People whose hand is weak or clenched after a stroke need it opened and closed many times a day, at home as well as in the clinic. The product is an air-driven exercise glove for the right hand, with a pump unit that stands on the table. It moves the whole hand together; single-finger exercise isn't needed. The wearer should be able to hold a ball, cup or spoon, so nothing hard may lie in the palm. A helper must be able to fit it to a hand that won't open.

The buyer supplies a large rehabilitation-equipment brand and renegotiates every year. Gloves wear out before pump units, so they must be replaceable separately.

The maker has machining, presswork, moulding, casting, printing, textile and electronics shops, with outside suppliers for finishing and standard components.

| Need | Target or limit |
|---|---|
| Yearly volume | 20,000 |
| Index to ring / little finger, knuckle joint to tip | 100–115 / 80–95 mm |
| Breadth of index to ring / little finger / thumb | up to 19 / 15 / 20 mm |
| Unloaded closing: knuckle, middle, end joint | 70°, 80°, 50° |
| Unloaded closing: thumb base, end | 45°, 60° |
| Held load | 0.1 kg per digit, in any attitude, to a pinch at 35°, 52°, 30° |
| Opening help | 0.1 N m per joint |
| Spastic pull borne by each digit's drive | 17 N |
| Closing speed, knuckle and middle joint / all others | 30 / 20°/s |
| Hand released after stop or power loss | 2 s |
| Height above back of finger | 30 mm |
| Mass | 200 g worn, without hose; 900 g in all |
| Free hose | at least 0.9 m |
| Pump unit, hose unplugged | 160 × 160 × 130 mm |
| Battery running | 1.5 h |
| Charging | 5 V, 2 A adapter, 5.5 × 2.1 mm barrel plug |

The designer's answer:

**What a finger asks for**

The hardest static case is a stretched finger, palm up, with 0.1 kg at its pad. To be safe I put the load about 121 mm from the knuckle, a little beyond the longest fingertip, so it asks 0.1 × 9.81 × 0.121 = 0.12 N m. The glove's own parts on the finger add about 0.015, which makes 0.13 N m. The other joints have shorter levers. Opening needs 0.1 N m, and a spasm of 17 N must break nothing.

The palm must stay soft, so the drive goes on the back of the hand. Something there must lengthen to close the finger and shorten to open it. A bellows does both. A spring for opening would need 0.1 N m at every joint, and closing would have to overcome it each time. Vacuum costs no closing torque.

One long bellows per finger is the simplest layout. It would be about 126 mm long, against 28 mm for one joint. The pressure at which a bellows bows sideways falls with the square of its length, so the long one would bow at a twentieth of the pressure. I therefore use three short bellows in series on each finger and two on the thumb, 14 in all, with stiff links between them.

**How high the bellows stand**

The end joints' bellows have 17 mm crests, all others 18 mm, and the troughs measure 11.5 to 13.5 mm. The smallest mean diameter, in mid-wall, is 13.8 mm at the thumb's end joint, or 150 mm². At 120 kPa that pushes with 17.9 N, and at 80 kPa of vacuum it pulls with 12.0 N. The knuckle's bellows push with 21.3 N. Crests of 16 mm throughout, with troughs smaller by as much to keep the folds soft, would be too weak for the full pinch and for opening near straight.

The axis stands 13 mm above the cloth. I take the glove to bend level with the tops of the bracket feet, which leaves a 12 mm lever. That gives every joint at least 0.21 N m from rest. For 20° of closing I allow the folds 4.4 N, about twice what their 0.5 N/mm would take, and 0.16 N m remains. With an 8 mm lever the thumb's end joint would open with 0.096 N m, less than the 0.1 it must give. A 20 mm lever would put the crests 32 mm above the finger, over the limit. At 13 mm they stand 24 mm above it, cloth included.

The bellows are plasticised PVC of Shore D 36, with a 0.45 mm wall. Blow moulding suits a closed, folded skin at 280,000 a year. Each is moulded to the bend at which it is worn, and the longer ones have shallower folds to keep them stiff. The end folds reach down to the necks, so their crests are only 16 mm, or 15.5 mm at the end joints. At 17 mm they would make the knuckle's bellows about a sixth softer, by my estimate, and these would bow sooner.

**Links that carry a spasm**

Each link is a bracket of 1 mm stainless 304 with rings bent up from its base. A plastic leg 8 mm wide, held to 20 MPa, would have to be 2.8 mm thick and would eat into the bellows' length. In steel, 17 N on a 12.5 mm arm gives 212 N mm. Over 8 × 1²/6 mm³ at the foot of the leg, that is 159 MPa. On a blocked fingertip the bellows push with 20 N at the relief setting, which makes 189 MPa; soft 304 yields at 205 or more. The root bracket of each digit fares worse: the first bellows push its rear leg with 22 to 23 N, which makes 210 to 217 MPa, so it needs thicker strip. Progressive dies pierce, notch, bend and cut off the 380,000 a year.

ABS couplers snap between the rings. A lip of 0.4 or 0.5 mm at each end centres them and keeps the soft necks off the steel. The legs are bent 0.7° inward so that they spring onto the coupler. Each neck is cemented in over about 4.4 mm, or 2.6 mm in the tip cap. With pressure on, a spasm puts about 24 N on a neck: 0.2 MPa of shear in a coupler and 0.35 MPa in a cap. The cement also seals. The price is that no bellows can be renewed alone, which I accept because the glove is the wearing part.

**Cloth for a hand that won't open**

The cloth is 2 mm neoprene faced with jersey. The back of the hand and the fingertip pockets curve two ways, so they are stretched over forms. Everything else is die-cut. The finger backs are cut one panel per joint, and their seams hide under the brackets. TPU pads press over the bracket bases and leave 3 mm each side for stitches.

The thumb's cloth covers only its back as far as the first phalanx, so a clenched thumb has only one loop and its pocket to pass. The wrist and palm close with hook tape. Finger pockets are 21 mm wide inside, the thumb's 23 mm and the little finger's 17 mm. They run back under the whole last bellows, so a 100 mm finger lies about 20 mm deep.

**One air line**

Five separately controlled digits would need five hoses and five sets of valves for a motion nobody asked for. One 7 × 4 mm hose feeds a cross pipe on the wrist instead. Four short tubes run forward and one loops back to the thumb. The hose lies in two pairs of jaws that bite it by 0.5 mm, so a tug doesn't bend its spigot. The moulded ABS cover and base close on two screws.

The table unit has one diaphragm pump, rated 5 l/min, +150 and −85 kPa. Its flaps pass air one way only, so two three-way valves reverse the flow. Together they weigh 32 g; a second pump would weigh 110 g. The controller holds the line at 120 kPa by a pressure sensor, and a relief valve opens at 130. A normally open valve sits on the drive supply, so the glove vents whenever that supply is cut.

The unit is a 140 mm ball on a plinth, in moulded ABS, with the panel sloped 10° toward the user. The pump hangs in a rubber sleeve. Inner tubes are 5 × 2.5 mm silicone, thick enough to stay open under vacuum in bends of 8 mm radius. The battery lies in the plinth. Its 7.4 × 1.8 = 13.3 Wh lasts 1.8 h at 7.5 W. Two lithium cells in series need more than 5 V, so the power board has a boost charger. A rocker switch cuts the drives whatever the controller does. The glove carries no wires. In the ball, the leads join the power board by keyed plugs, and a 160 mm eight-way cable lets the top lie beside the open base.

**Building and opening it again**

Pads are pressed on the brackets, and the brackets are stitched down before the finger loops close the needle's room. Couplers snap in, caps are glued on, and the bellows are plugged in wet with cement. The manifold and tubes follow.

The lower shell is screwed to the plinth, then takes the sockets and switch from outside, and pump, tees, valves and power board from above. The top goes on after everything has been plugged in and tried. The battery comes out through a door with four screws. The glove leaves by its hose coupling.

**Check against the brief**

- Volume: the moulds, dies and forms suit 20,000 a year. Not costed; the cost of glove and unit has to be worked out before a price is agreed.
- Finger and thumb size: missed for the shortest fingers. The fit is met with the hand open, at 21, 17 and 23 mm inside and about 130 mm of length, 110 for the little finger. On a 100 mm finger, or a little finger of 80 mm, the end bellows lies beyond the last joint, so that joint is driven poorly. Fingers that short need a second glove size, with the end bellows set further back. How long its links must be, and at what finger length the sizes part, has to be worked out. Closing fingers slide forward in the glove; whether the longest still have room then is to be tested.
- Unloaded range: to be tested. With the allowance made for its folds, the knuckle has (21.3 − 14.5) N × 12 mm = 0.08 N m left at 70°, and the little finger's has 0.07. Crests of 16 mm would leave almost none. The soft end folds may halve both figures; the wider bellows described under opening help would raise them.
- Held load: met by calculation from the open hand, in doubt at the full pinch and to be tested there. From the open hand the knuckle has 0.25 against 0.13 N m. At the full pinch it is 31° past its worn bend, the same allowance gives the folds about 6.8 of its 21.3 N, and (21.3 − 6.8) N × 12 mm = 0.17 N m is left. Load and glove parts ask for 0.11 in the worst attitude. The finger's own weight comes on top: 50 g, 50 mm out, make 0.025. With 16 mm crests only 0.11 N m would be left. But the soft end folds cost the knuckle about a sixth of its push, by my estimate, and (17.9 − 6.8) N × 12 mm = 0.13 N m is just short of the 0.135 that all this asks, so the knuckle needs wider bellows too.
- Opening help: met by calculation from a closed hand to the worn bend, in doubt near straight and to be tested there. From a closed hand to the worn bend each joint has at least 0.14 N m. Near straight, on the same allowance, squeezing the middle joint's folds through its last 24° takes about 5.3 of its 14.7 N, which leaves (14.7 − 5.3) N × 12 mm = 0.11 N m; 16 mm crests would leave 0.07. Of the end joints the thumb's is the weakest, with (12.0 − 2.6) N × 12 mm = 0.11 N m. But the soft end folds cost the middle joint about a fifth of its pull, by my estimate, and the thumb's end joint a tenth. That leaves (11.9 − 5.3) N × 12 mm = 0.08 N m and (10.6 − 2.6) N × 12 mm = 0.096 N m, both too little. Only if the folds take half the allowance, as their 0.5 N/mm would, does the middle joint keep 0.11. From rest the thumb's end joint still has 10.6 N × 12 mm = 0.13 N m. The bellows must become wider, at crests and troughs alike: with folds no stiffer, 2 mm more would give the middle joint (15.0 − 5.3) N × 12 mm = 0.12 N m. Brackets and pump must then be reckoned anew.
- Spasm: the steel holds at 159 MPa. Folds, cement and stitches are to be tested.
- Closing speed: missed by estimate. The bellows hold 364 mm × 171 mm² = 62 cm³ and the hose 14 cm³. The change from vacuum to pressure, with the growth of the bellows, takes about 210 cm³ of free air over the full range. That is 2.5 s at full flow, and longer against pressure; the thumb base's 45° at 20°/s allow 2.3 s. About 150 cm³ go in above atmospheric pressure, where a pump that stalls at 150 kPa averages some 2.5 l/min: 3.6 s for these alone. A pump with more flow under pressure must be found, for these 210 cm³ and within 13.3 / 1.5 = 8.9 W over a cycle.
- Release in 2 s: I expect under 1 s; to be tested.
- Height: met at rest, 24 mm. Bowing may add some 4 mm.
- Mass: about 170 g worn. I plan on 700 g in all, though a tally of the pieces comes nearer 780 g. Both limits are met on estimate, with 900 − 780 = 120 g to spare for a heavier pump.
- Hose: met, about 1.1 m.
- Pump unit: met, 140 × 140 × 109 mm.
- Running time: met by calculation with the 5 l/min pump, 1.8 h. With the stronger one it is to be measured.
- Charging: the socket fits; the charger circuit is to be tested.
- Soft palm: met, only cloth and hook tape lie there.
- Fitting a clenched hand: to be tested. Wrist and palm open, but each finger must still pass two loops and its pocket. If a clenched one can't, the loops must be made to open as well.
- Separate replacement: met, by the hose coupling.

The weakest point is the bellows. I estimate that the first ones start to bow at about 121 kPa, hardly above the 120 I hold and below the relief setting. Nothing guides them sideways. Blown crests will also come out thinner than the mean wall, and their fatigue life is unknown. Their width doesn't help: with folds no stiffer, they bow at the same pressure as narrower ones. The end folds, which narrow to the necks, also push and pull on less than the mean area I reckon with. They are the softest and take about two fifths of the stretch, so by my estimate this costs a tenth to a fifth of the force. All the bellows need guides at their sides, since the relief valve lets the pressure rise past the point of bowing. Bowing, fatigue and the torque at each joint are then to be tested.

The model that follows still has the 5 l/min pump, a single glove size, the narrow bellows without guides and root brackets of 1 mm strip. All of these hold up its release.

design.py (build123d, millimetres) builds the pieces and their assembly, and ends with product, the parts list, where each made piece names the folder of its shop programs. Its other words: bodies: what moves as one, the first standing still; joins: how the copies of a body hold; joints: a tree, each at 0 in the pose drawn; cables: drawn only; order: each copy with the way it comes from, and how far; show: about six seconds of the product at work; stands: false if it is held, hung or bolted down; mounted: what a wall, door or bench holds; slings: cloth or cord fast to two bodies; yearly: how many are made in a year; spec: the ratings, loads, sizes and flows of such a product; drives: what moves each axis; tools: tool points with their payload. Part 1 of 3:

FILE: design.py
"""Pneumatic hand rehabilitation glove, right hand, with its pump unit."""

import functools
import math

from build123d import *


# ---------------------------------------------------------------- Finger actuators
RING_HEIGHT = 13  # axis of the bellows above the cloth
RING_D, RING_HOLE_D = 13.4, 10.4
NECK_D = 8.5
CREST_R, ROOT_R, ROOT_SINK = 0.8, 0.5, 0.08  # a fold's roundings; that of its root ends this far inside the trough
FOLD_MARGIN = 1  # from the middle of a ring to the first fold
BELLOWS_WALL = 0.45
NECK_BORE = NECK_D - 2 * BELLOWS_WALL  # a neck is blown thicker than the folds, and is bored to this size
NECK_LENGTH, TIP_NECK = 4.8, 3  # from the middle of a ring into a coupler, and into the tip cap
CAP_D, CAP_LENGTH, CAP_CROWN = 11.4, 3.3, 0.6  # it shuts the last bellows, and bears on the far side of its ring
# Length from ring to ring, bend and folds. Each is moulded to the bend at which it is worn
BELLOWS = {"knuckle": (28, 4, 8), "short": (22, 4, 7), "middle": (28, 24, 9), "tip": (26, 12, 8), "thumb": (20, 12, 6)}
# The longer and finer a bellows, the shallower its folds: each has about 0.5 N/mm, so that none squirms at the working pressure
TROUGH_D = {"knuckle": 13, "short": 12.5, "middle": 13.5, "tip": 12, "thumb": 11.5}
# Crests of the inner folds and of the two end folds, which are lower because they reach down to the necks and would be too soft
CREST_D = {"knuckle": (18, 16), "short": (18, 16), "middle": (18, 16), "tip": (17, 15.5), "thumb": (17, 15.5)}
CAPPED = ("tip", "thumb")

STRIP = 1  # stainless strip of the brackets, and its inner bend radius; 17 N on a tip ring gives 160 MPa
BRACKET_WIDTH, BRACKET_CORNER, LEG_WIDTH, LEG_FOOT = 8, 1.5, 6, 3
ROOT_LENGTH, LINK_LENGTH, SHORT_LENGTH = 36, 22, 16  # brackets, from ring to ring
TIP_LENGTH = 15
TOE_IN = 0.7  # degrees; each leg of a U-bracket is bent so much further than it sits, and springs onto its coupler
PAD_WIDTH, PAD_HEIGHT, PAD_MARGIN = 14, 2.6, 1.5  # 3 mm of each side lie beside the steel, for the stitches
PAD_BEVEL = (2, 1)  # along both upper edges: width, depth
PAD_NOSE = 3.5  # a tip pad is also stitched across, ahead of its bracket
STUD_D = 3  # hole in each bracket's base for the stud of its pad

COLLAR_D, COLLAR_LENGTH, SHORT_COLLAR = 12.8, 3, 2  # each end of a coupler is a round collar, a groove and a bead
BEAD_D, BEAD_LENGTH, GROOVE_D, SHOULDER_D = 13.4, 4.6, 11, 11.6
WAIST_D, AIRWAY_D = 7, 4
SOCKET_DEPTH, TUBE_SOCKET = 4.6, 6  # for a neck and for a branch tube, which are cemented in
THROAT_D, THROAT_LENGTH = 6, 2  # behind a neck's socket; it cores out the bead
CEMENT, LEAD_IN = 0.1, 0.3  # play of a cemented socket on the diameter, and its chamfer
END_PLAY = 0.02  # of each end of a coupler to its ring
PIP, ROOT_PIP, PIP_PLAY, PIP_LEAD = 0.4, 0.5, 0.1, 0.2  # a lip on each end of a coupler snaps into its ring, and keeps the neck off the steel
GRIP = 0.4  # by which tubes and soft parts are stretched, on the diameter
BARB, BARB_LENGTH = 0.25, 3  # the barb's height and length on every spigot

# ---------------------------------------------------------------- Glove
CLOTH = 2  # neoprene faced with jersey
FINGER_WIDTH, LITTLE_WIDTH, THUMB_WIDTH = 25, 21, 27
FINGERTIP = {FINGER_WIDTH: 29, LITTLE_WIDTH: 24, THUMB_WIDTH: 21}  # from the last ring to the end of the cloth
SEAM = SHORT_LENGTH / 2  # the finger backs are cut as one panel a joint, seamed under the brackets
SLEEVE_SIDE = {FINGER_WIDTH: 5, LITTLE_WIDTH: 5, THUMB_WIDTH: 9}  # straight side of loops and pockets
LOOP_OVERHANG = {FINGER_WIDTH: 7, LITTLE_WIDTH: 7, THUMB_WIDTH: 0}  # of a loop behind its bracket, at the seam; the thumb's keeps clear of the wearer's web
LOOP_INSET = (3, 5.5)  # of a loop's rear and front end, below the finger; it leaves a slit between the last loop and the pocket
LAST_BELLOWS = {FINGER_WIDTH: "tip", LITTLE_WIDTH: "tip", THUMB_WIDTH: "thumb"}  # the pocket runs back under all of it, and so takes short fingers too
OVERLOCK_D = 1.6  # the seam that binds each pocket
HAND_ARCH = 160  # radius across the back of the hand
SINK = 0.2  # the stitches draw the flat root pads this far into the arched cloth
# Place of the first bellows along and across the hand, splay, root bracket, other brackets, first bellows
FINGERS = {
    "index": (53, 40, 12, ROOT_LENGTH, LINK_LENGTH, "knuckle"),
    "middle": (59, 13, 1, ROOT_LENGTH, LINK_LENGTH, "knuckle"),
    "ring": (47, -13, -2, ROOT_LENGTH, LINK_LENGTH, "knuckle"),
    "little": (53, -38, -4.5, LINK_LENGTH, SHORT_LENGTH, "short"),
}
KNUCKLE_SEAM_SIDES = {"index": (-11.5, 12), "middle": (-13, 13), "ring": (-13, 13), "little": (-9, 10.5)}
DIGITS = [*FINGERS, "thumb"]
CUFF_SEAM, KNUCKLE_SEAM, SHELL_HEM = -10, 40, -18
# Back of the hand: x, its two sides, crown, radius across, radius of the shoulders, roll
SHELL_ROWS = [
    (CUFF_SEAM, -35, 33, 1.5, 600, 18, 5),
    (2, -39, 39, 0.5, 250, 15, 2),
    (14, -42, 44, 0, HAND_ARCH, 11, 0),
    (27, -44, 48, 0, HAND_ARCH, 9, 0),
    (KNUCKLE_SEAM, -46, 51, 0, HAND_ARCH, 8, 0),
]
# The thumb's cloth lies on its back only, open to the palm as far as the first phalanx; it closes toward the index finger
THUMB_SIDE, THUMB_FLARE, THUMB_DROOP = 35, 42, 42
THUMB_ROOT = (36, 34)  # first thumb bellows, from the rear corner of the hem: outward and down
THUMB_CUFF = [(-1, 0), (-1, 12)]  # seam of the thumb's root panel on the wrist band, measured likewise
GUSSET_HEM = [(CUFF_SEAM, 34), (27, 47)]  # seam of the upper of the two gussets between which the ball of the thumb lies
BAND_WIDTH, WRIST_WIDTH, WRIST_DEPTH, WRIST_R, BAND_LAP = 32, 68, 46, 18, 26  # under the manifold
TAPE = (13, BAND_LAP - 2, 1.5)  # hook tape; the cloth's jersey face is its loop side
STRAP_WIDTH, STRAP_R, STRAP_Z = 13, 20, -33  # strap and tab close over each other under the knuckles, ahead of the thumb
TAB_Z = STRAP_Z + CLOTH + TAPE[2]
STRAP_CORNERS = [(49.5, -9.6), (49.5, STRAP_Z), (-BAND_LAP / 2, STRAP_Z)]
TAB_CORNERS = [(-46, -8.6), (-41, TAB_Z), (BAND_LAP / 2, TAB_Z)]

# ---------------------------------------------------------------- Manifold
COVER_LENGTH, COVER_WIDTH, COVER_R, COVER_WALL, SKIRT = 50, 55, 4, 2.6, 9
WING_WIDTH, WING_ROOT, WING_TIP, WING_DROP, WING_R = 19, 37.5, 53, 12, 10
WING_CORNER, WING_EDGE = 2.5, 0.6  # roundings of the wings' tips, and of their upper edges
MANIFOLD_DEPTH = 18.5
TRAY_WALL, TRAY_RIM, TRAY_FRONT, TRAY_FLARE = 1.6, -8, -5, 5
POSTS = [(-33, -11), (-33, 11)]
POST_D, POST_WELL_D, POST_HOLE_D, SMALL_BOSS_D, SMALL_PILOT_D, PILOT_FLOOR = 7.4, 4.8, 2.4, 4.8, 1.7, 2
# Distributor under the wings
PIPE_X, PIPE_Z, PIPE_D, PIPE_BORE, PIPE_END = -14, -10.6, 7.4, 4.6, 40.5
PIPE_RIB_Y, PIPE_PIN_D = 20, 4
OUTLETS = {"index": 36, "middle": 11, "ring": -11, "little": -36}
BARB_REACH, BARB_BORE, BARB_SEAT = 9.5, 2.4, 4
REAR_Y, REAR_SPLAY, REAR_REACH, REAR_SEAT = 34, 35, 15, 7  # the thumb tube hangs on a longer spigot, which points back and out
# The hose goes on an elbow inside the box. Two pairs of jaws grip it, and the walls of base and cover take its side pull
HOSE_X, ELBOW_D, ELBOW_REACH, ELBOW_SEAT, ELBOW_OVERRUN = -24, 5.4, 11, 3.5, 0.6
JAW_YS, JAW_SPAN, JAW_BITE, HOSE_RUN = (-5, POSTS[0][1]), (-43, -19), 0.5, 32
POST_JOINT = PIPE_Z  # cover and base meet in the plane of pipe and hose
PLUG_DEPTH, PLUG_HEAD = 2.6, 1
TUBE_D, TUBE_BORE, HOSE_D = 6, 4, 7
THUMB_LOOP = [(-48, 47, -14), (-74, 40, -8), (-86, 38, -17), (-88, 38, -35), (-72, 40, -47), (-30, 44, -47)]
HOSE_FALL = [(-32, -38, 160), (-53, -47, 150), (-72, -57, 115), (-69, -69, 78), (-57, -81, 51), (-37, -97, 28)]
HOSE_LIE = [(40, -135), (130, -105), (205, -15), (262, 110), (262, 260), (190, 385)]
HOSE_RISE = (100, 410, 30)

# ---------------------------------------------------------------- Pump unit; z is square to the panel
DRAFT, PIN_DRAFT = 1, 0.6
BALL_R, BALL_WALL, PANEL_SLOPE = 70, 2.4, 10
FACE_Z = 42
BEZEL, BEZEL_R = (55.5, 47.5), 3  # corner of the raised rim round the panel, and its rounding
BEZEL_GROOVE = [(52.7, 38), (54, 43)]  # hollows the rim
PANEL_D, PANEL_THICK, PANEL_PLAY, PANEL_FLOOR = 100, 1.5, 0.3, 2
MASK, MASK_LAP = 0.5, 2  # black bonding film behind the panel, and its lap over the window
RECESS_Z = FACE_Z - PANEL_THICK - MASK
SOLE, SOLE_R = 34, 3  # flat underside, from the ball's centre, and its rounding
LIP_HEIGHT, LIP_INSET, LIP_LEAD, PLAY = 2.5, 1.2, 0.5, 0.2  # the tapered lip draws the shells into line
WINDOW, WINDOW_Y = (52, 33), 5.5
KEYS = [(33 * math.sin(math.radians(a)), -33 * math.cos(math.radians(a))) for a in (-52.5, -17.5, 17.5, 52.5)]
KEY_D, KEY_HOLE_D = 9, 11
KEY_FOOT_D, KEY_LAND_D, KEY_LEG_HOLE_D = 5, 7, 0.9  # a key's spring stands on its land, and its leg is soldered through it
VENTS, VENT_SIZE, VENT_PITCH, VENT_AT = 5, (2, 9), 4.4, (-7, 44.5)
PORT_HOLE_D, PORT_THREAD, PORT_PITCH, PORT_PAD_D = 8.3, 8, 1, 16
FLANGE_D, FLANGE, THREAD_LENGTH = 12, 2, 9  # air socket, M8 x 1
LINE_Y, JACK_Y, JACK_D, JACK_LENGTH = 4, -16, 10, 13  # places of the air socket and of the barrel socket, 5.5 x 2.1
PORT_SEATS = {LINE_Y: (67, FLANGE_D + 1), JACK_Y: (64.5, JACK_D + 1)}  # sunk seats: distance from the centre, diameter
SWITCH_SEAT, SWITCH_Z, SWITCH_PAD_D = 65.5, -15, 23  # the main switch sits in a sunk seat on the left
SWITCH_HOLE_D, SWITCH_BEZEL, SWITCH_DEPTH = 15, (18, 1.8), 12  # round snap-in rocker switch for a 15 mm hole
SWITCH_TAB, SWITCH_TAB_PITCH, SWITCH_CATCH, ROCKER_D, ROCKER_TIP = (4.8, 0.8, 7), 7, 0.5, 12.2, 10
PLUG_D, PLUG_LENGTH, PLUG_BARB, STEM_D, STEM_LENGTH = 10, 14, 9, 5, 8
PLINTH_SIZE, PLINTH_R, PLINTH_WALL = (110, 88), 7, 2.2
# Screws, bosses and all that they hold inside the plinth and the ball
SCREW_D, SCREW_LENGTH, PILOT_D, CLEAR_D, BOSS_D, RIB = 2.9, 9.5, 2.3, 3.2, 6, 1.4
CASE_SCREWS = [(side * x, y) for x, y in ((22, -56), (27, 45.5)) for side in (-1, 1)]
CASE_JOINT, WELL_D, WELL_FLOOR, COLUMN_D = 18, 6, 2, 8.8
PLINTH_SCREWS = [(x, y) for x in (-44, 44) for y in (-14, 14)]
DOOR_SCREWS = [(x, y) for x in (-39, 39) for y in (-32, 32)]
FEET = [(x, y) for x in (-47, 47) for y in (-36, 36)]
FOOT_D, FOOT_HEIGHT = 10, 3
BATTERY, BATTERY_AT = (52, 69, 10.5), (6, 0)  # two pouch cells 103450, side by side
LEAD_JOINT, LEAD_JOINT_AT = (8, 20, 10.5), (-30, 10)  # the battery unplugs here
LEAD_HOLE, LEAD_HOLE_AT = (14, 10, 2), (-30, -12)  # either plug of the battery's harness passes
FENCE, FENCE_PLAY = 4, 0.5
FOAM, FOAM_GAP = 4, 2.7  # free and squeezed
BATTERY_PAD, BATTERY_PAD_AT, VALVE_PAD = (64, 20), (-2, 6), (12, 12)
DOOR_TOP = FOOT_HEIGHT + PLINTH_WALL
BAY_TOP = DOOR_TOP + FOAM_GAP + BATTERY[2]
PLINTH_TOP = BAY_TOP + PLINTH_WALL
AIR_Z = -9  # plane of pump, valves, tubes and sockets
PUMP_Y, PUMP_HEAD, PUMP_MOTOR_D, PUMP_MOTOR, PUMP_PORTS = 25, (26, 30, 30), 28, 36, 6.5
SLEEVE_X, SLEEVE_LENGTH, SLEEVE_D, LUG_REACH, LUG_THICK, LUG_Z = 10, 18, 34, 22, 3.5, -21
SPACER, WASHER, LOCK_WASHER = (6, 3), (9, 0.8), (6.2, 0.8)  # diameter and height; the screw tightens on the spacer
INSERT_D, INSERT_LENGTH, INSERT_BOSS_D = 4, 4, 8
VALVE_YS, VALVE_FRAME, VALVE_HEAD = (-20, -40), (20, 13, 15), 10
CLAMP, CORNER = (13, 33, 1), 2
TEE_X, TEE_PITCH, TEE_HUB, RELIEF_DROOP = 27, 21, 3, 30
NIPPLE_D, NIPPLE_BORE, NIPPLE_LENGTH = 3, 2.2, 7
LINE_D, LINE_BORE, LINE_BEND = 5, 2.5, 8  # thick-walled, so that these bends stay open under vacuum
OUTLET_RUN, INLET_RUN = (-44, 10), (-50, 16)  # where the pump's two tubes cross to the valves, and their bend radius
VENT_TURN = -39  # corner at which the vent tube turns up to the power board
BOARD = 1.6
CONTROL_D, CONTROL_TOP = 84, 29.5
CONTROL_SCREWS = [(-36, -4), (36, -4), (-22, 29), (22, 29)]
POWER_SIZE, POWER_Y, POWER_Z = (92, 44), -23, 8  # face up on four posts of the lower shell, over the valves
POWER_SCREWS = [(x, y) for x in (-35, 35) for y in (-7, 16)]
XH_PITCH, PH_PITCH, PLUG_HEIGHT, LINK_WAYS = 2.5, 2, 8, 8  # JST XH and PH
POWER_PLUGS = {"fill valve": (-12, -17), "empty valve": (12, -17), "battery": (-39, 5), "charger": (40, 7), "pump": (22, 18), "switch": (-39, -17)}
POWER_LINK, CONTROL_LINK = (-9.5, 17), (0, 33)
SIDE_PORT_Y, SIDE_PORT_Z = 12, 5  # the spigots of sensor and vent valve, on the power board
SENSOR, VENT_VALVE = (11, 11, 9), (10, 20, 11)
SENSOR_AT, VENT_VALVE_AT = (TEE_X - TEE_PITCH, SIDE_PORT_Y - SENSOR[1] / 2), (-25, SIDE_PORT_Y - VENT_VALVE[1] / 2)
DISPLAY_STAND, DISPLAY_PINS_X = 3.3, 23

# ---------------------------------------------------------------- Pose
HAND = Pos(0, 0, 167) * Rot(Z=-5) * Rot(Y=9) * Rot(X=17)  # x to the fingers, y to the thumb, z out of the back
MANIFOLD = HAND * Pos(0, -3, 20) * Rot(X=5)
PLINTH = Pos(121, 272, 0) * Rot(Z=120)
BALL = PLINTH * Pos(0, 0, PLINTH_TOP + SOLE) * Rot(X=PANEL_SLOPE)
SOLE_IN_BALL = Rot(X=-PANEL_SLOPE) * Pos(0, 0, -SOLE)
POWER = BALL * Pos(0, POWER_Y, POWER_Z)
CONTROL = BALL * Pos(0, 0, CONTROL_TOP - BOARD)

UP = (Align.CENTER, Align.CENTER, Align.MIN)
DOWN = (Align.CENTER, Align.CENTER, Align.MAX)
ALONG_X = Rot(Y=90)
FLIP = Rot(X=180)
SWITCH = Rot(Z=180) * Pos(SWITCH_SEAT, 0, SWITCH_Z) * ALONG_X  # on its seat in the ball; z points out, and x down


def point(frame, x=0, y=0, z=0):
    return (frame * Pos(x, y, z)).position


def way(frame, x=1, y=0, z=0):
    return (point(frame, x, y, z) - point(frame)).normalized()


def bend_radius(kind):
    span, angle, _ = BELLOWS[kind]
    return span / math.radians(angle)


def bend(kind, share=1.0):
    """From the cloth under a bellows' first ring to the cloth under that share of its length."""
    drop = bend_radius(kind) - RING_HEIGHT
    return Pos(0, 0, -drop) * Rot(Y=BELLOWS[kind][1] * share) * Pos(0, 0, drop)


THUMB_PLANE = Pos(CUFF_SEAM, THUMB_SIDE, SHELL_HEM) * Rot(Z=THUMB_FLARE) * Rot(X=-90)
THUMB_ON_PLANE = Pos(*THUMB_ROOT) * Rot(Z=THUMB_DROOP)


@functools.cache
def chain(digit):
    """A digit's brackets as (frame at the first ring, length), and its bellows as (frame, kind)."""
    if digit == "thumb":
        frame, root, link, kinds = HAND * THUMB_PLANE * THUMB_ON_PLANE, LINK_LENGTH, SHORT_LENGTH, ["short", "thumb"]
    else:
        x, across, splay, root, link, first = FINGERS[digit]
        arch = Pos(x, 0, -HAND_ARCH) * Rot(X=-math.degrees(across / HAND_ARCH)) * Pos(0, 0, HAND_ARCH - SINK)
        frame, kinds = HAND * arch * Rot(Z=splay), [first, "middle", "tip"]
    brackets, bellows = [(frame * Pos(-root, 0, 0), root)], []
    for kind in kinds:
        bellows.append((frame, kind))
        brackets.append((frame * bend(kind), TIP_LENGTH if kind in CAPPED else link))
        frame = frame * bend(kind) * Pos(link, 0, 0)
    return brackets, bellows


def port(y):
    """On the seat of a socket; z points out, and x down."""
    return Pos(PORT_SEATS[y][0], y, AIR_Z) * ALONG_X


# ================================================================ Shared features
def turned(profile, axis=Axis.Z):
    """A solid of revolution from (radius, height) corners."""
    with BuildPart() as part:
        with BuildSketch(Plane.XZ):
            Polygon(*[p if axis == Axis.Z else p[::-1] for p in profile], align=None)
        revolve(axis=axis)
    return part.part


def drafted(diameter, height, draft=PIN_DRAFT):
    """A boss or core pin from its free end at z = 0, widening toward its root at z = height."""
    root = diameter / 2 + abs(height) * math.tan(math.radians(draft))
    return turned([(0, 0), (diameter / 2, 0), (root, height), (0, height)])


def pilot(diameter, depth):
    """A cored hole for a thread-forming screw, from its mouth at z = 0; it has that diameter halfway down."""
    return drafted(diameter + abs(depth) * math.tan(math.radians(PIN_DRAFT)), depth, -PIN_DRAFT)


def nipple(length=NIPPLE_LENGTH, diameter=NIPPLE_D):
    """A barbed hose spigot along z."""
    r, catch = diameter / 2, length - BARB_LENGTH
    return turned([(0, 0), (r, 0), (r, catch), (r + BARB, catch), (r - 0.2, length), (0, length)])


def tube(path, diameter, bore):
    with BuildPart() as part:
        with BuildSketch(Plane(path @ 0, z_dir=path % 0)):
            Circle(diameter / 2)
            Circle(bore / 2, mode=Mode.SUBTRACT)
        sweep(path=path)
    return part.part


def slack_tube(start, end, seats, through=(), diameter=TUBE_D):
    """A tube from frame to frame along their x, straight where it is seated."""
    a, b = point(start, seats[0]), point(end, -seats[1])
    stops = [a, *map(Vector, through), b]
    turns = [((q - p).normalized() + (r - q).normalized()).normalized() for p, q, r in zip(stops, stops[1:], stops[2:])]
    lying = [Vector(t.X, t.Y, 0).normalized() if q.Z == diameter / 2 else t for q, t in zip(stops[1:], turns)]
    ways = [way(start), *lying, way(end)]
    with BuildLine() as path:
        Line(point(start), a)
        for p, q, u, v in zip(stops, stops[1:], ways, ways[1:]):  # two tangent arcs from stop to stop
            lead = (q - p).dot(u + v)
            arm = (q - p).length ** 2 / (lead + math.sqrt(lead**2 + 2 * (1 - u.dot(v)) * (q - p).length ** 2))
            joint = (p + q + (u - v) * arm) / 2
            TangentArc(p, joint, tangent=u)
            TangentArc(joint, q, tangent=(q - v * arm - joint).normalized())
        Line(b, point(end))
    return tube(path.wire(), diameter, TUBE_BORE)


def wrapped(corners, radius, x, width, thickness=CLOTH):
    """A strip led round (y, z) corners, from x forward."""
    with BuildPart() as part:
        with BuildSketch(Plane.YZ.offset(x)):
            with BuildLine():
                FilletPolyline(*corners, radius=radius)
            trace(line_width=thickness)
        extrude(amount=width, dir=(1, 0, 0))
    return part.part


# ================================================================ Bellows, couplers, brackets
def fold(pitch, inset, roots, crests):
    """One fold about x: a round crest and two straight flanks, which end in round roots at the rear and the front diameter."""
    ray = lambda angle: Vector(1, 0).rotate(Axis.Z, angle)
    crest, sides = Vector(0, crests[1 if NECK_D in roots else 0] / 2 - CREST_R), []
    for side, diameter in zip((-1, 1), roots):
        root = Vector(pitch / 2, diameter / 2 + ROOT_R - ROOT_SINK)
        gap = root - crest
        flank = math.degrees(math.atan2(gap.Y, gap.X) + math.acos((CREST_R + ROOT_R) / gap.length))
        corners = [crest + ray(flank) * (CREST_R - inset), *[root - ray(angle) * (ROOT_R + inset) for angle in (flank, 45, 70)]]
        sides.append([Vector(side * p.X, p.Y) for p in corners])
    rear, front = sides
    with BuildPart() as part:
        with BuildSketch():
            with BuildLine():
                ThreePointArc(rear[0], crest + ray(90) * (CREST_R - inset), front[0])
                for shoulder, *hollow in sides:
                    Line(shoulder, hollow[0])
                    ThreePointArc(*hollow)
                Polyline(front[-1], (front[-1].X, AIRWAY_D / 2), (rear[-1].X, AIRWAY_D / 2), rear[-1])
            make_face()
        revolve(axis=Axis.X)
    return part.part


def on_axis(kind, share):
    """A place on a bellows' axis, from its middle; share runs from 0 at the rear ring to 1 at the front ring."""
    radius = bend_radius(kind)
    return Pos(0, 0, -radius) * Rot(Y=BELLOWS[kind][1] * (share - 0.5)) * Pos(0, 0, radius)


def necks(kind):
    """Each neck's frame in the middle of its ring, with x outward, and its length."""
    return [(on_axis(kind, 0) * Rot(Z=180), NECK_LENGTH), (on_axis(kind, 1), TIP_NECK if kind in CAPPED else NECK_LENGTH)]


def bellows_skin(kind, inside=False, extra=0.0):
    """All that lies within a bellows' outside, or within its inside; the necks are longer by extra."""
    span, _, folds = BELLOWS[kind]
    pitch = (span - 2 * FOLD_MARGIN) / folds
    wall = BELLOWS_WALL * inside
    crests = [(FOLD_MARGIN + pitch * (k + 0.5)) / span for k in range(folds)]
    roots = [NECK_D, *[TROUGH_D[kind]] * (folds - 1), NECK_D]
    with BuildPart() as part:
        for diameter, start in ((NECK_D, 0), (TROUGH_D[kind], crests[0])):
            with BuildLine() as path:
                ThreePointArc(*[point(on_axis(kind, share)) for share in (start, 0.5, 1 - start)])
            with BuildSketch(Plane(on_axis(kind, start) * ALONG_X)):
                Circle(diameter / 2 - wall)
            sweep(path=path.wire())
        for frame, length in necks(kind):
            with Locations(frame * ALONG_X):
                Cylinder(NECK_D / 2 - wall, length + extra, align=UP)
        add([on_axis(kind, share) * fold(pitch, wall, roots[k : k + 2], CREST_D[kind]) for k, share in enumerate(crests)])
    return part.part


def bellows(kind):
    with BuildPart() as part:
        add(bellows_skin(kind))
        add(bellows_skin(kind, inside=True, extra=1), mode=Mode.SUBTRACT)
    return part.part


def make_knuckle_bellows():
    return bellows("knuckle")


def make_short_bellows():
    return bellows("short")


def make_middle_bellows():
    return bellows("middle")


def make_tip_bellows():
    return bellows("tip")


def make_thumb_bellows():
    return bellows("thumb")


NECK_SOCKET_D = NECK_D + CEMENT
CAP_FLOOR = TIP_NECK + CEMENT  # from the middle of the last ring


def socket(diameter, depth, extra=0.0):
    """Corners of a socket as (radius, depth), from a core that stands out of its mouth by extra."""
    r = diameter / 2
    return [(0, -extra), (r + PIP_LEAD, -extra), (r + PIP_LEAD, 0), (r, LEAD_IN), (r, depth)]


def pip(length):
    """Corners of the lip that enters a ring, as (radius, height over the face that bears on the ring)."""
    r = (RING_HOLE_D - PIP_PLAY) / 2
    return [(r, 0), (r, length - PIP_LEAD), (r - PIP_LEAD, length), (0, length)]


def make_tip_cap():
    """Along z from the face that bears on the ring."""
    with BuildPart() as part:
        with BuildSketch(Plane.XZ):
            with BuildLine():
                edge = CAP_D / 2 - CAP_LENGTH * math.tan(math.radians(DRAFT)), CAP_LENGTH
                Polyline((0, CAP_LENGTH + CAP_CROWN), *[(r, -z) for r, z in pip(PIP)[::-1]], (CAP_D / 2, 0), edge)
                TangentArc((0, CAP_LENGTH + CAP_CROWN), edge, tangent=(1, 0))
            make_face()
        revolve(axis=Axis.Z)
        add(cap_core(1), mode=Mode.SUBTRACT)
    return part.part


def cap_core(extra):
    depth = PIP + CAP_FLOOR - STRIP / 2
    return turned([(r, z - PIP) for r, z in [*socket(NECK_SOCKET_D, depth, extra), (0, depth)]])


def coupler_ends(length):
    """Both faces of a coupler that bear on its rings, along its bracket."""
    return STRIP / 2 + END_PLAY, length - STRIP / 2 - END_PLAY


def coupler_bore(length, root, extra):
    """The rear and the front half of the airway, each with its socket for a neck or for a branch tube."""
    rear, front = coupler_ends(length)
    for_neck, for_tube = (PIP, NECK_SOCKET_D, PIP + SOCKET_DEPTH, THROAT_LENGTH), (ROOT_PIP, TUBE_D + CEMENT, TUBE_SOCKET + ROOT_PIP - STRIP / 2, 0)
    halves = []
    for face, inward, (lip, diameter, depth, throat) in ((rear, 1, for_tube if root else for_neck), (front, -1, for_neck)):
        end = face - inward * lip
        waist = abs(length / 2 - end)
        hollow = [(r, depth + s) for r, s in socket(THROAT_D, throat)[2:]] if throat else []
        steps = [*socket(diameter, depth, extra), *hollow, (AIRWAY_D / 2 + 0.15, depth + throat + 0.5), (AIRWAY_D / 2, waist), (0, waist)]
        halves.append(turned([(radius, end + inward * s) for radius, s in steps], Axis.X))
    return halves


def collars(length, root):
    front = SHORT_COLLAR if length == SHORT_LENGTH else COLLAR_LENGTH
    return SHORT_COLLAR if root else front, front


def coupler(length, root=False):
    """Rigid dumbbell that snaps between the two rings of a bracket, one end after the other; necks and tubes go in through the rings."""
    rear, front = coupler_ends(length)
    with BuildPart() as part:
        with BuildSketch():
            with Locations((rear, 0)):
                Rectangle(front - rear, WAIST_D / 2, align=Align.MIN)
            for end, inward, collar, lip in zip((rear, front), (1, -1), collars(length, root), (ROOT_PIP if root else PIP, PIP)):
                a, b = end + inward * collar, end + inward * (collar + BEAD_LENGTH)
                groove, foot = (a, GROOVE_D / 2), (b, GROOVE_D / 2 - 1)
                with BuildLine():
                    Polyline(foot, (b + inward * 0.5, WAIST_D / 2), (b + inward * 0.5, 0), *[(end - inward * s, r) for r, s in pip(lip)[::-1]], (end, SHOULDER_D / 2))
                    ThreePointArc((end, SHOULDER_D / 2), (end + inward * collar * 0.45, COLLAR_D / 2), groove)
                    ThreePointArc(groove, (a + inward * BEAD_LENGTH * 0.4, BEAD_D / 2), foot)
                make_face()
        revolve(axis=Axis.X)
        add(coupler_bore(length, root, 1), mode=Mode.SUBTRACT)
    return part.part


def make_coupler():
    return coupler(LINK_LENGTH)


def make_short_coupler():
    return coupler(SHORT_LENGTH)


def make_root_connector():
    return coupler(ROOT_LENGTH, root=True)


def make_short_connector():
    return coupler(LINK_LENGTH, root=True)


LEG_TOP = RING_HEIGHT - math.sqrt(RING_D**2 - LEG_WIDTH**2) / 2


def bracket(length, rings=2):
    """Strip with a ring bent up at x = 0 and, on a U-bracket, another at x = length."""
    top, middle = RING_HEIGHT + RING_D, STRIP / 2
    with BuildPart() as part:
        with BuildSketch(Plane.XZ):
            with BuildLine():
                FilletPolyline((0, top), (0, middle), (length, middle), *[(length, top)] * (rings - 1), radius=STRIP + middle)
            trace(line_width=STRIP)
        extrude(amount=RING_D, both=True)
        with BuildSketch(Plane.YZ):
            side = [(BRACKET_WIDTH / 2, -1), (BRACKET_WIDTH / 2, LEG_FOOT), (LEG_WIDTH / 2, LEG_TOP)]
            Polygon(*side, *[(-y, z) for y, z in side[::-1]], align=None)
            with Locations((0, RING_HEIGHT)):
                Circle(RING_D / 2)
                Circle(RING_HOLE_D / 2, mode=Mode.SUBTRACT)
        extrude(amount=2 * length, both=True, mode=Mode.INTERSECT)
        with Locations((length / 2, 0, 0)):
            Hole(STUD_D / 2)
        if rings == 1:
            fillet(part.edges().filter_by(Axis.Z).group_by(Axis.X)[-1], BRACKET_CORNER)
    return part.part


def make_root_bracket():
    return bracket(ROOT_LENGTH)


def make_link_bracket():
    return bracket(LINK_LENGTH)


def make_short_bracket():
    return bracket(SHORT_LENGTH)


def make_tip_bracket():
    return bracket(TIP_LENGTH, rings=1)


def pad_channel(length):
    """The room for the base of a bracket of that length, round the stud that keeps it from sliding."""
    r = (STUD_D + GRIP) / 2
    with BuildPart() as part:
        Box(length + PLAY, BRACKET_WIDTH, STRIP, align=(Align.MIN, Align.CENTER, Align.MIN))
        with Locations((length / 2, 0, 0)):
            add(turned([(0, 0), (r - 0.3, 0), (r, 0.3), (r, STRIP), (0, STRIP)]), mode=Mode.SUBTRACT)
    return part.part


def pad(length, nose=-PAD_MARGIN):
    """Saddle over the base of a bracket, stitched to the cloth along both sides; it ends at nose from the bracket's end."""
    with BuildPart() as part:
        with BuildSketch():
            with Locations((PAD_MARGIN, 0)):
                RectangleRounded(length + nose - PAD_MARGIN, PAD_WIDTH, 1, align=(Align.MIN, Align.CENTER))
        extrude(amount=PAD_HEIGHT, taper=2 * DRAFT)
        with BuildSketch(Plane.YZ):
            edge, (width, depth) = PAD_WIDTH / 2, PAD_BEVEL
            side = [(edge, 0), (edge, PAD_HEIGHT - depth), (edge - width, PAD_HEIGHT)]
            Polygon(*side, *[(-y, z) for y, z in side[::-1]], align=None)
        extrude(amount=2 * length, mode=Mode.INTERSECT)
        add(pad_channel(length), mode=Mode.SUBTRACT)
    return part.part


def make_root_pad():
    return pad(ROOT_LENGTH)


def make_link_pad():
    return pad(LINK_LENGTH)


def make_short_pad():
    return pad(SHORT_LENGTH)


def make_tip_pad():
    return pad(TIP_LENGTH, PAD_NOSE)


# ================================================================ Cloth
def cloth_width(name):
    return {"little": LITTLE_WIDTH, "thumb": THUMB_WIDTH}.get(name.split()[0], FINGER_WIDTH)


def panel_cut(name):
    """A panel's bellows, its corners behind the first ring, its length past the second, and whether it ends round."""
    half = cloth_width(name) / 2
    square = lambda length: [(-length, half), (-length, -half)]
    if name in FINGERS:
        x, _, splay, _, link, kind = FINGERS[name]
        turn = math.radians(splay)
        seam = [((KNUCKLE_SEAM - x + y * math.sin(turn)) / math.cos(turn), y) for y in KNUCKLE_SEAM_SIDES[name][::-1]]
        return kind, seam, link - SEAM, False
    return {
        "joint": ("middle", square(SEAM), SEAM, False),
        "tip": ("tip", square(LINK_LENGTH - SEAM), FINGERTIP[FINGER_WIDTH], True),
        "little joint": ("middle", square(SEAM), SEAM, False),
        "little tip": ("tip", square(SHORT_LENGTH - SEAM), FINGERTIP[LITTLE_WIDTH], True),
        "thumb": ("short", square(SEAM), SEAM, False),
        "thumb tip": ("thumb", square(SHORT_LENGTH - SEAM), FINGERTIP[THUMB_WIDTH], True),
    }[name]


def panel(name):
    """The back of a digit over one joint."""
    kind, rear, ahead, rounded = panel_cut(name)
    half = cloth_width(name) / 2
    with BuildPart() as part:
        with BuildSketch():
            Polygon((0, -half), (0, half), *rear, align=None)
        extrude(amount=CLOTH, dir=(0, 0, -1))
        with BuildSketch(Plane.YZ):
            Rectangle(2 * half, CLOTH, align=(Align.CENTER, Align.MAX))
        revolve(axis=Axis((0, 0, RING_HEIGHT - bend_radius(kind)), (0, 1, 0)), revolution_arc=BELLOWS[kind][1])
        with BuildSketch(Plane(bend(kind))):
            Rectangle(ahead - half * rounded, 2 * half, align=(Align.MIN, Align.CENTER))
            if rounded:
                with Locations((ahead - half, 0)):
                    Circle(half)
        extrude(amount=-CLOTH)
    return part.part


def make_index_panel():
    return panel("index")


def make_middle_panel():
    return panel("middle")


def make_ring_panel():
    return panel("ring")


def make_little_panel():
    return panel("little")


def make_thumb_panel():
    return panel("thumb")


def make_thumb_tip_panel():
    return panel("thumb tip")


def thumb_root_corners():
    """From the seam under the root bracket back to the wrist band, in the bracket's frame; a gusset lies along each side."""
    on_cuff = (THUMB_ON_PLANE * Pos(-LINK_LENGTH, 0, 0)).inverse()
    return [*[(LINK_LENGTH - SEAM, side * THUMB_WIDTH / 2) for side in (-1, 1)], *[tuple(point(on_cuff, *p))[:2] for p in THUMB_CUFF[::-1]]]


def make_thumb_root_panel():
    with BuildPart() as part:
        with BuildSketch():
            Polygon(*thumb_root_corners(), align=None)
        extrude(amount=CLOTH, dir=(0, 0, -1))
    return part.part


def gusset(side):
    """A gusset's frame, in the middle of the cloth, and its three corners there. Both tie the thumb's root panel down: -1 to the hem, 1 under the wrist."""
    on_thumb = point(HAND * THUMB_PLANE * THUMB_ON_PLANE, -SEAM, side * THUMB_WIDTH / 2, -CLOTH / 2)
    if side < 0:
        rear, other = [point(HAND, *p, SHELL_HEM) for p in GUSSET_HEM]
    else:
        rear, other = point(HAND * THUMB_PLANE, *THUMB_CUFF[1], -CLOTH / 2), point(BAND, BAND_WIDTH - CLOTH / 2, WRIST_WIDTH / 2 - WRIST_R, CLOTH / 2 - WRIST_DEPTH)
    plane = Plane(rear, x_dir=other - rear, z_dir=(other - rear).cross(on_thumb - rear))
    return plane.location, [tuple(plane.to_local_coords(p))[:2] for p in (rear, other, on_thumb)]


def gusset_cloth(side):
    with BuildPart() as part:
        with BuildSketch():
            Polygon(*gusset(side)[1], align=None)
        extrude(amount=CLOTH / 2, both=True)
    return part.part


def make_thumb_gusset():
    return gusset_cloth(-1)


def make_palm_gusset():
    return gusset_cloth(1)


def make_joint_panel():
    return panel("joint")


def make_tip_panel():
    return panel("tip")


def make_little_joint_panel():
    return panel("little joint")


def make_little_tip_panel():
    return panel("little tip")


def loop_ends(length, width, depth):
    """Both ends of a loop along its bracket, at a depth below its seams; it narrows so that the joints can close."""
    share = depth / (SLEEVE_SIDE[width] + (width - CLOTH) / 2)
    return (LOOP_OVERHANG[width] + LOOP_INSET[0]) * share - LOOP_OVERHANG[width], length - LOOP_INSET[1] * share


def loop(length, width):
    """Sleeve under one phalanx, from seam to seam."""
    radius, side = (width - CLOTH) / 2, SLEEVE_SIDE[width]
    with BuildPart() as part:
        for angle in range(0, 181, 15):
            rear, front = loop_ends(length, width, side + radius * math.sin(math.radians(angle)))
            with BuildSketch(Plane(Pos(rear, 0, -side) * Rot(X=-angle) * Pos(0, radius, 0))):
                Rectangle(front - rear, CLOTH, align=(Align.MIN, Align.CENTER))
        loft()
        top, low = loop_ends(length, width, 0), loop_ends(length, width, side)
        with BuildSketch(Plane.XZ.offset(radius), Plane.XZ.offset(-radius)):
            Polygon(*[(x, -side) for x in low], *[(x, 0) for x in top[::-1]], align=None)
        extrude(amount=CLOTH / 2, both=True)
    return part.part


def make_finger_loop():
    return loop(LINK_LENGTH, FINGER_WIDTH)


def make_little_loop():
    return loop(SHORT_LENGTH, LITTLE_WIDTH)


def make_thumb_loop():
    return loop(SHORT_LENGTH, THUMB_WIDTH)


def pocket_bend(width):
    """The axis about which a pocket follows its panel, back from the last ring, and the angle."""
    kind = LAST_BELLOWS[width]
    return Axis((0, 0, bend_radius(kind) - RING_HEIGHT - CLOTH), (0, 1, 0)), BELLOWS[kind][1]


def fingertip(width, inset=0.0, extra=0.0):
    """The underside of a fingertip, pad upward, standing on its seam; x runs forward from the last ring. Extra reaches past the seam."""
    r, centre, side = width / 2 - inset, FINGERTIP[width] - width / 2, SLEEVE_SIDE[width]
    axis, angle = pocket_bend(width)
    with BuildPart() as part:
        with BuildSketch(Plane.XY.offset(side)):
            with BuildLine():
                Polyline((centre, r), (0, r), (0, 0), (centre + r, 0))
                RadiusArc((centre + r, 0), (centre, r), -r)
            make_face()
        revolve(axis=Axis((0, 0, side), (1, 0, 0)), revolution_arc=180)
        extrude(part.faces().filter_by(Plane.XY), amount=side + extra, dir=(0, 0, -1))
        revolve(part.faces().sort_by(Axis.X)[0], axis, 1.5 * angle)
    return part.part


def pocket(width):
    axis, angle = pocket_bend(width)
    with BuildPart() as part:
        add(fingertip(width))
        split(bisect_by=Plane.YZ.offset(-axis.position.Z * math.sin(math.radians(angle))))
        add(fingertip(width, CLOTH, 1), mode=Mode.SUBTRACT)
    return part.part


def make_tip_pocket():
    return pocket(FINGER_WIDTH)


def make_little_pocket():
    return pocket(LITTLE_WIDTH)


def make_thumb_pocket():
    return pocket(THUMB_WIDTH)


@functools.cache
def hand_form(inset=0.0, extra=0.0):
    """The back of the hand, down past the hem; longer at each end by extra."""
    first, last = SHELL_ROWS[0], SHELL_ROWS[-1]
    rows = [(first[0] - extra, *first[1:]), *SHELL_ROWS[1:-1], (last[0] + extra, *last[1:])]
    with BuildPart() as part:
        for x, y0, y1, crown, arch, shoulder, roll in rows:
            with BuildSketch(Plane(Pos(x, 0, crown) * Rot(X=roll) * Plane.YZ.location)) as section:
                with Locations((0, -arch)):
                    Circle(arch - inset)
                with Locations((y0 + inset, 2 * SHELL_HEM - inset)):
                    Rectangle(y1 - y0 - 2 * inset, arch, align=Align.MIN, mode=Mode.INTERSECT)
                fillet(section.vertices().sort_by(Axis.Y)[-2:], shoulder - inset)
        loft()
    return part.part


def make_hand_shell():
    with BuildPart() as part:
        add(hand_form())
        add(hand_form(CLOTH, 0.2), mode=Mode.SUBTRACT)
        split(bisect_by=Plane.XY.offset(SHELL_HEM))
    return part.part


def band_corners():
    """Round the wrist, from the inner end to the tab that closes over it."""
    side, top, bottom = (WRIST_WIDTH - CLOTH) / 2, -CLOTH / 2, CLOTH / 2 - WRIST_DEPTH
    inner = bottom + CLOTH + TAPE[2]
    return [(BAND_LAP / 2, inner), (-side, inner), (-side, top), (side, top), (side, bottom), (-BAND_LAP / 2, bottom)]


BAND_HOLES = [(x - CUFF_SEAM + BAND_WIDTH, y, -CLOTH / 2) for x, y in POSTS]  # the driver reaches the manifold's screws here


def make_wrist_band():
    with BuildPart() as part:
        add(wrapped(band_corners(), WRIST_R - CLOTH / 2, 0, BAND_WIDTH))
        with Locations(*BAND_HOLES):
            Cylinder(WELL_D / 2, 2 * CLOTH, mode=Mode.SUBTRACT)
    return part.part


def make_hook_tape():
    with BuildPart() as part:
        Box(*TAPE, align=UP)
    return part.part


def make_palm_strap():
    return wrapped(STRAP_CORNERS, STRAP_R, 0, STRAP_WIDTH)


def make_palm_tab():
    return wrapped(TAB_CORNERS, STRAP_R, 0, STRAP_WIDTH)


# ================================================================ Manifold
WING_REAR = Plane(Pos(-WING_WIDTH, 0, 0) * Rot(Y=90 + DRAFT))


def under_wings(drop=0.0, extra=2.0):
    """All that lies below the top of the wings, lowered by drop; it reaches past their tips and front by extra."""
    slope, reach = WING_DROP / (WING_TIP - WING_ROOT), WING_TIP + extra
    root = WING_ROOT - drop * math.tan(math.atan(slope) / 2)
    tip = -drop - (reach - root) * slope
    with BuildPart() as part:
        with BuildSketch(Plane.YZ.offset(-WING_WIDTH - 2)) as section:
            Polygon((-reach, tip - MANIFOLD_DEPTH), (reach, tip - MANIFOLD_DEPTH), (reach, tip), (root, -drop), (-root, -drop), (-reach, tip), align=None)
            fillet(section.vertices().group_by(Axis.Y)[-1], WING_R - drop)
        extrude(amount=WING_WIDTH + 2 + extra)
        split(bisect_by=WING_REAR)
    return part.part


def cover_box(inset=0.0):
    """The box behind the wings, open toward them."""
    with BuildPart() as part:
        with BuildSketch(Plane.XY.offset(-SKIRT)):
            with Locations((inset - COVER_LENGTH, 0)):
                RectangleRounded(COVER_LENGTH, COVER_WIDTH - 2 * inset, COVER_R - inset, align=(Align.MIN, Align.CENTER))
        extrude(amount=SKIRT - inset, taper=DRAFT)
        split(bisect_by=WING_REAR.offset(0 if inset else 2 * WING_EDGE), keep=Keep.BOTTOM)
        if not inset:
            fillet(part.edges().group_by(Axis.Z)[-1].sort_by(Axis.X)[:-1], 1.2)
    return part.part


def jaws(height):
    """Two ribs across the hose, from the plane of its axis up or down to their root; one runs through a screw's post."""
    with BuildPart() as part:
        with BuildSketch(Plane.XY.offset(POST_JOINT)):
            with Locations(*[(JAW_SPAN[0], y) for y in JAW_YS]):
                Rectangle(JAW_SPAN[1] - JAW_SPAN[0], RIB, align=(Align.MIN, Align.CENTER))
        extrude(amount=height, taper=-PIN_DRAFT)
        with Locations((HOSE_X, 0, POST_JOINT)):
            Cylinder(HOSE_D / 2 - JAW_BITE, COVER_WIDTH, rotation=(90, 0, 0), mode=Mode.SUBTRACT)
    return part.part


def hose_way(opening):
    """The hose's way out through the side of the box; opening is 1 for a notch that is open upward, -1 downward."""
    with BuildPart() as part:
        with BuildSketch(Plane.XZ.offset(POST_D - JAW_YS[1])):
            with Locations((HOSE_X, POST_JOINT)):
                Circle((HOSE_D + PLAY) / 2)
            with Locations((HOSE_X, POST_JOINT + opening * HOSE_D / 2)):
                Rectangle(HOSE_D + PLAY, HOSE_D)
        extrude(amount=COVER_WIDTH / 4)
    return part.part


def post_pilots():
    return [Pos(x, y, POST_JOINT) * pilot(SMALL_PILOT_D, -POST_JOINT - PILOT_FLOOR) for x, y in POSTS]


def make_manifold_cover():
    with BuildPart() as part:
        add(under_wings())
        with BuildSketch():
            RectangleRounded(WING_WIDTH, 2 * WING_TIP, WING_CORNER, align=(Align.MAX, Align.CENTER))
        extrude(amount=-WING_DROP - 2 * COVER_WALL, taper=-DRAFT, mode=Mode.INTERSECT)
        fillet(part.faces().sort_by(Axis.Z)[-1].edges().filter_by(Axis.Y), WING_EDGE)  # it runs on round both tips
        add(cover_box())
        add([under_wings(COVER_WALL), cover_box(COVER_WALL)], mode=Mode.SUBTRACT)
        with BuildSketch(Plane.XY.offset(PIPE_Z)):  # ribs that hold the distributor down
            with Locations((PIPE_X, -PIPE_RIB_Y), (PIPE_X, PIPE_RIB_Y)):
                Rectangle(PIPE_D + 3.6, RIB)
        extrude(amount=-PIPE_Z - COVER_WALL / 2, taper=-PIN_DRAFT)
        with Locations((PIPE_X, 0, PIPE_Z)):
            Cylinder(PIPE_D / 2, COVER_WIDTH, rotation=(90, 0, 0), mode=Mode.SUBTRACT)
        add(jaws(-POST_JOINT - COVER_WALL / 2))
        add(hose_way(-1), mode=Mode.SUBTRACT)
        with Locations(*[(*p, POST_JOINT) for p in POSTS]):
            add(drafted(SMALL_BOSS_D, -POST_JOINT - COVER_WALL / 2))
        add(post_pilots(), mode=Mode.SUBTRACT)
    return part.part

def tray(inset=0.0):
    """The manifold base as a solid, or the room in it."""
    rear = COVER_WALL + 0.3 - COVER_LENGTH
    with BuildPart() as part:
        for z in (inset - MANIFOLD_DEPTH, TRAY_RIM):
            narrow = 1.1 * inset + TRAY_FLARE * (z - TRAY_RIM) / (-MANIFOLD_DEPTH - TRAY_RIM)
            with BuildSketch(Plane.XY.offset(z)):
                with Locations((rear + narrow, 0)):
                    RectangleRounded(COVER_LENGTH + 10, COVER_WIDTH - 2 * (COVER_WALL + 0.3 + narrow), 3 - inset, align=(Align.MIN, Align.CENTER))
        loft(ruled=True)
        split(bisect_by=Plane(Pos(TRAY_FRONT, 0, TRAY_RIM) * Rot(Y=90 + 3 * DRAFT)), keep=Keep.BOTTOM)
    return part.part


def post_wells():
    return [Pos(x, y, POST_JOINT - TRAY_WALL) * drafted(POST_WELL_D, -MANIFOLD_DEPTH) for x, y in POSTS]


def make_manifold_base():
    with BuildPart() as part:
        add(tray())
        add(tray(TRAY_WALL), mode=Mode.SUBTRACT)
        with BuildSketch(Plane.XZ):  # saddles for the distributor
            with Locations((PIPE_X, PIPE_Z)):
                Circle(PIPE_D / 2)
                Rectangle(PIPE_D, PIPE_D, align=(Align.CENTER, Align.MIN))
        extrude(amount=COVER_WIDTH, both=True, mode=Mode.SUBTRACT)
        add(jaws(TRAY_WALL / 2 - MANIFOLD_DEPTH - POST_JOINT) & tray(TRAY_WALL / 2))
        add(hose_way(1), mode=Mode.SUBTRACT)
        with Locations((PIPE_X, 0, -MANIFOLD_DEPTH)):
            Cylinder(PIPE_PIN_D / 2 + PLAY, TRAY_WALL, align=UP, mode=Mode.SUBTRACT)
        with Locations(*[(*p, POST_JOINT) for p in POSTS]):
            add(drafted(POST_D, TRAY_WALL / 2 - MANIFOLD_DEPTH - POST_JOINT))
            Cylinder(POST_HOLE_D / 2, 2 * TRAY_WALL, mode=Mode.SUBTRACT)
        add(post_wells(), mode=Mode.SUBTRACT)
    return part.part


ELBOW = Pos(HOSE_X - PIPE_X, OUTLETS["middle"], 0)  # in line with the middle finger's barb, through which it is drilled
SPIGOTS = {  # each one's frame, with x outward, where its tube begins, and its reach
    **{digit: (Pos(0, y, 0), BARB_SEAT, BARB_REACH) for digit, y in OUTLETS.items()},
    "thumb": (Pos(0, REAR_Y, 0) * Rot(Z=180 - REAR_SPLAY), REAR_SEAT, REAR_REACH),
    "hose": (ELBOW * Rot(Z=-90), ELBOW_SEAT, ELBOW_REACH),
}
DRILLED = [  # the mouth of each drilled airway, with z inward, and its depth
    *[(frame * Pos(reach, 0, 0) * Rot(Y=-90), reach + ELBOW_OVERRUN) for frame, _, reach in (SPIGOTS["thumb"], SPIGOTS["hose"])],
    (SPIGOTS["middle"][0] * Pos(BARB_REACH, 0, 0) * Rot(Y=-90), BARB_REACH + PIPE_X - HOSE_X + ELBOW_OVERRUN),
]


def pipe_core(extra=0.0):
    """Half of the distributor's bore, along z from its middle."""
    r = PIPE_BORE / 2
    return turned([(0, 0), (r - 0.4, 0), (r, PIPE_END - PLUG_DEPTH), (r, PIPE_END + extra), (0, PIPE_END + extra)])


def distributor_blank():
    """Cross pipe: four barbs forward to the fingers, one backward for the thumb, and an elbow for the hose; a pin keys it to the base."""
    pin = MANIFOLD_DEPTH + PIPE_Z - PLAY
    with BuildPart() as part:
        Cylinder(PIPE_D / 2, 2 * PIPE_END, rotation=(90, 0, 0))
        with Locations((0, 0, -pin)):
            add(drafted(PIPE_PIN_D, pin))
        with Locations(ELBOW * ALONG_X):
            Cylinder(ELBOW_D / 2, PIPE_X - HOSE_X, align=UP)
            Cylinder(ELBOW_D / 2, ELBOW_D / 2, align=DOWN)
        for line, (frame, _, reach) in SPIGOTS.items():
            with Locations(frame * ALONG_X):
                add(nipple(reach, TUBE_BORE + GRIP))
                if line in OUTLETS:
                    Cylinder(BARB_BORE / 2, reach, align=UP, mode=Mode.SUBTRACT)
        with Locations(Rot(X=90), Rot(X=-90)):
            add(pipe_core(), mode=Mode.SUBTRACT)
    return part.part


def make_distributor():
    r = BARB_BORE / 2
    with BuildPart() as part:
        add(distributor_blank())
        for mouth, depth in DRILLED:
            with Locations(mouth):
                add(turned([(0, 0), (r, 0), (r, depth), (0, depth + 0.6 * r)]), mode=Mode.SUBTRACT)
    return part.part


def make_pipe_plug():
    r = PIPE_BORE / 2 - 0.05
    return turned([(0, -PLUG_DEPTH), (r - 0.3, -PLUG_DEPTH), (r, 0.3 - PLUG_DEPTH), (r, 0), (PIPE_D / 2, 0), (PIPE_D / 2, PLUG_HEAD), (0, PLUG_HEAD)])


BARB_GRIP, REAR_GRIP = BARB_REACH - BARB_SEAT, REAR_REACH - REAR_SEAT


def barb_seat(line):
    frame, seat, _ = SPIGOTS[line]
    return Pos(PIPE_X, 0, PIPE_Z) * frame * Pos(seat, 0, 0)


def branch_tube(digit):
    root = MANIFOLD.inverse() * chain(digit)[0][0][0] * Pos(TUBE_SOCKET, 0, RING_HEIGHT)
    if digit == "thumb":
        return slack_tube(barb_seat(digit), root, (REAR_GRIP, TUBE_SOCKET), THUMB_LOOP)
    return slack_tube(barb_seat(digit), root, (BARB_GRIP - 1, TUBE_SOCKET))


def make_index_tube():
    return branch_tube("index")


def make_middle_tube():
    return branch_tube("middle")


def make_ring_tube():
    return branch_tube("ring")


def make_little_tube():
    return branch_tube("little")


def make_thumb_tube():
    return branch_tube("thumb")


def make_hose():
    plug = BALL * port(LINE_Y) * Pos(0, 0, FLANGE + PLUG_LENGTH) * ALONG_X
    through = [*HOSE_FALL, *[(x, y, HOSE_D / 2) for x, y in HOSE_LIE], HOSE_RISE]
    return slack_tube(MANIFOLD * barb_seat("hose"), plug, (HOSE_RUN, PLUG_BARB), through, HOSE_D)


def make_air_plug():
    with BuildPart() as part:
        add(turned([(0, -STEM_LENGTH), (STEM_D / 2 - 0.5, -STEM_LENGTH), (STEM_D / 2, 0.5 - STEM_LENGTH), (STEM_D / 2, 0), (0, 0)]))
        Cylinder(PLUG_D / 2, PLUG_LENGTH, align=UP)
        with Locations(*[(0, 0, PLUG_LENGTH * k / 5) for k in range(1, 5)]):
            Torus(PLUG_D / 2, 0.6, mode=Mode.SUBTRACT)
        with Locations((0, 0, PLUG_LENGTH)):
            add(nipple(PLUG_BARB, TUBE_BORE + GRIP))
        Hole(1.4)
    return part.part


# ================================================================ Pump unit: housing
def upper_half(inset=0.0):
    """The upper half of the ball with its raised rim, or the room in it."""
    r, z = BEZEL
    flank = (z**2 + (BALL_R - r) ** 2) / (2 * (BALL_R - r)) - inset
    recess = PANEL_D / 2 + PANEL_PLAY
    if inset:
        z = BEZEL_GROOVE[-1][1]
        top = [(0, RECESS_Z - PANEL_FLOOR), *BEZEL_GROOVE, (BALL_R - inset - flank + math.sqrt(flank**2 - z**2), z)]
    else:
        top = [(0, RECESS_Z), (recess, RECESS_Z), (recess, FACE_Z), BEZEL]
    with BuildPart() as part:
        with BuildSketch(Plane.XZ) as section:
            with BuildLine():
                Polyline((BALL_R - inset, 0), (0, 0), *top)
                RadiusArc(top[-1], (BALL_R - inset, 0), flank)
            make_face()
            if not inset:
                fillet(section.vertices().sort_by(Axis.Y)[-1], BEZEL_R)
        revolve(axis=Axis.Z)
    return part.part


def lower_half(inset=0.0):
    """The lower half of the ball down to its sole, or the room in it."""
    with BuildPart() as part:
        with BuildSketch(Plane.XZ) as section:
            Circle(BALL_R - inset)
            with Locations((0, inset - SOLE)):
                Rectangle(BALL_R, BALL_R, align=Align.MIN, mode=Mode.INTERSECT)
            if not inset:
                fillet(section.vertices().group_by(Axis.Y)[0].sort_by(Axis.X)[-1], SOLE_R)
        revolve(axis=Axis.Z)
    with BuildPart() as half:
        add(Rot(X=-PANEL_SLOPE) * Rot(Z=180) * part.part)
        split(bisect_by=Plane.XY, keep=Keep.BOTTOM)
    return half.part


def make_upper_shell():
    ceiling = RECESS_Z - PANEL_FLOOR
    bosses = [*[(*p, CASE_JOINT) for p in CASE_SCREWS], *[(*p, CONTROL_TOP) for p in CONTROL_SCREWS]]
    with BuildPart() as posts:
        for x, y, z in bosses:
            roof = min(ceiling + 0.6, math.sqrt((BALL_R - BALL_WALL) ** 2 - (math.hypot(x, y) + PILOT_D / 2) ** 2))
            with Locations((x, y, z)):
                add(drafted(BOSS_D, BEZEL[1] - z))
                add(pilot(PILOT_D, roof - z), mode=Mode.SUBTRACT)
    with BuildPart() as room:
        add(upper_half(BALL_WALL))
        add(posts.part, mode=Mode.SUBTRACT)
        Cone(BALL_R - LIP_INSET + PLAY, BALL_R - LIP_INSET - LIP_LEAD + 2 * PLAY, LIP_HEIGHT + PLAY, align=UP)
    with BuildPart() as part:
        add(upper_half())
        add(room.part, mode=Mode.SUBTRACT)
        with BuildSketch(Plane.XY.offset(ceiling)):
            with Locations((0, WINDOW_Y)):
                RectangleRounded(*WINDOW, 1.5)
            with Locations(*KEYS):
                Circle(KEY_HOLE_D / 2)
        extrude(amount=PANEL_FLOOR, mode=Mode.SUBTRACT)
        with Locations(*[(*p, CONTROL_TOP) for p in CONTROL_SCREWS]):
            add(pilot(PILOT_D, ceiling + 0.6 - CONTROL_TOP), mode=Mode.SUBTRACT)
    return part.part


LUGS = [(SLEEVE_X, PUMP_Y + side * LUG_REACH) for side in (-1, 1)]
VALVE_TOP = AIR_Z + VALVE_FRAME[2] / 2
CLAMP_AT = (0, sum(VALVE_YS) / 2, VALVE_TOP + FOAM_GAP)
SCREW_POSTS = [CLAMP_AT, *[(x, y + POWER_Y, POWER_Z) for x, y in POWER_SCREWS]]
TEE_SEATS = [(x, LINE_Y) for x in (TEE_X, TEE_X - 2 * TEE_PITCH)]
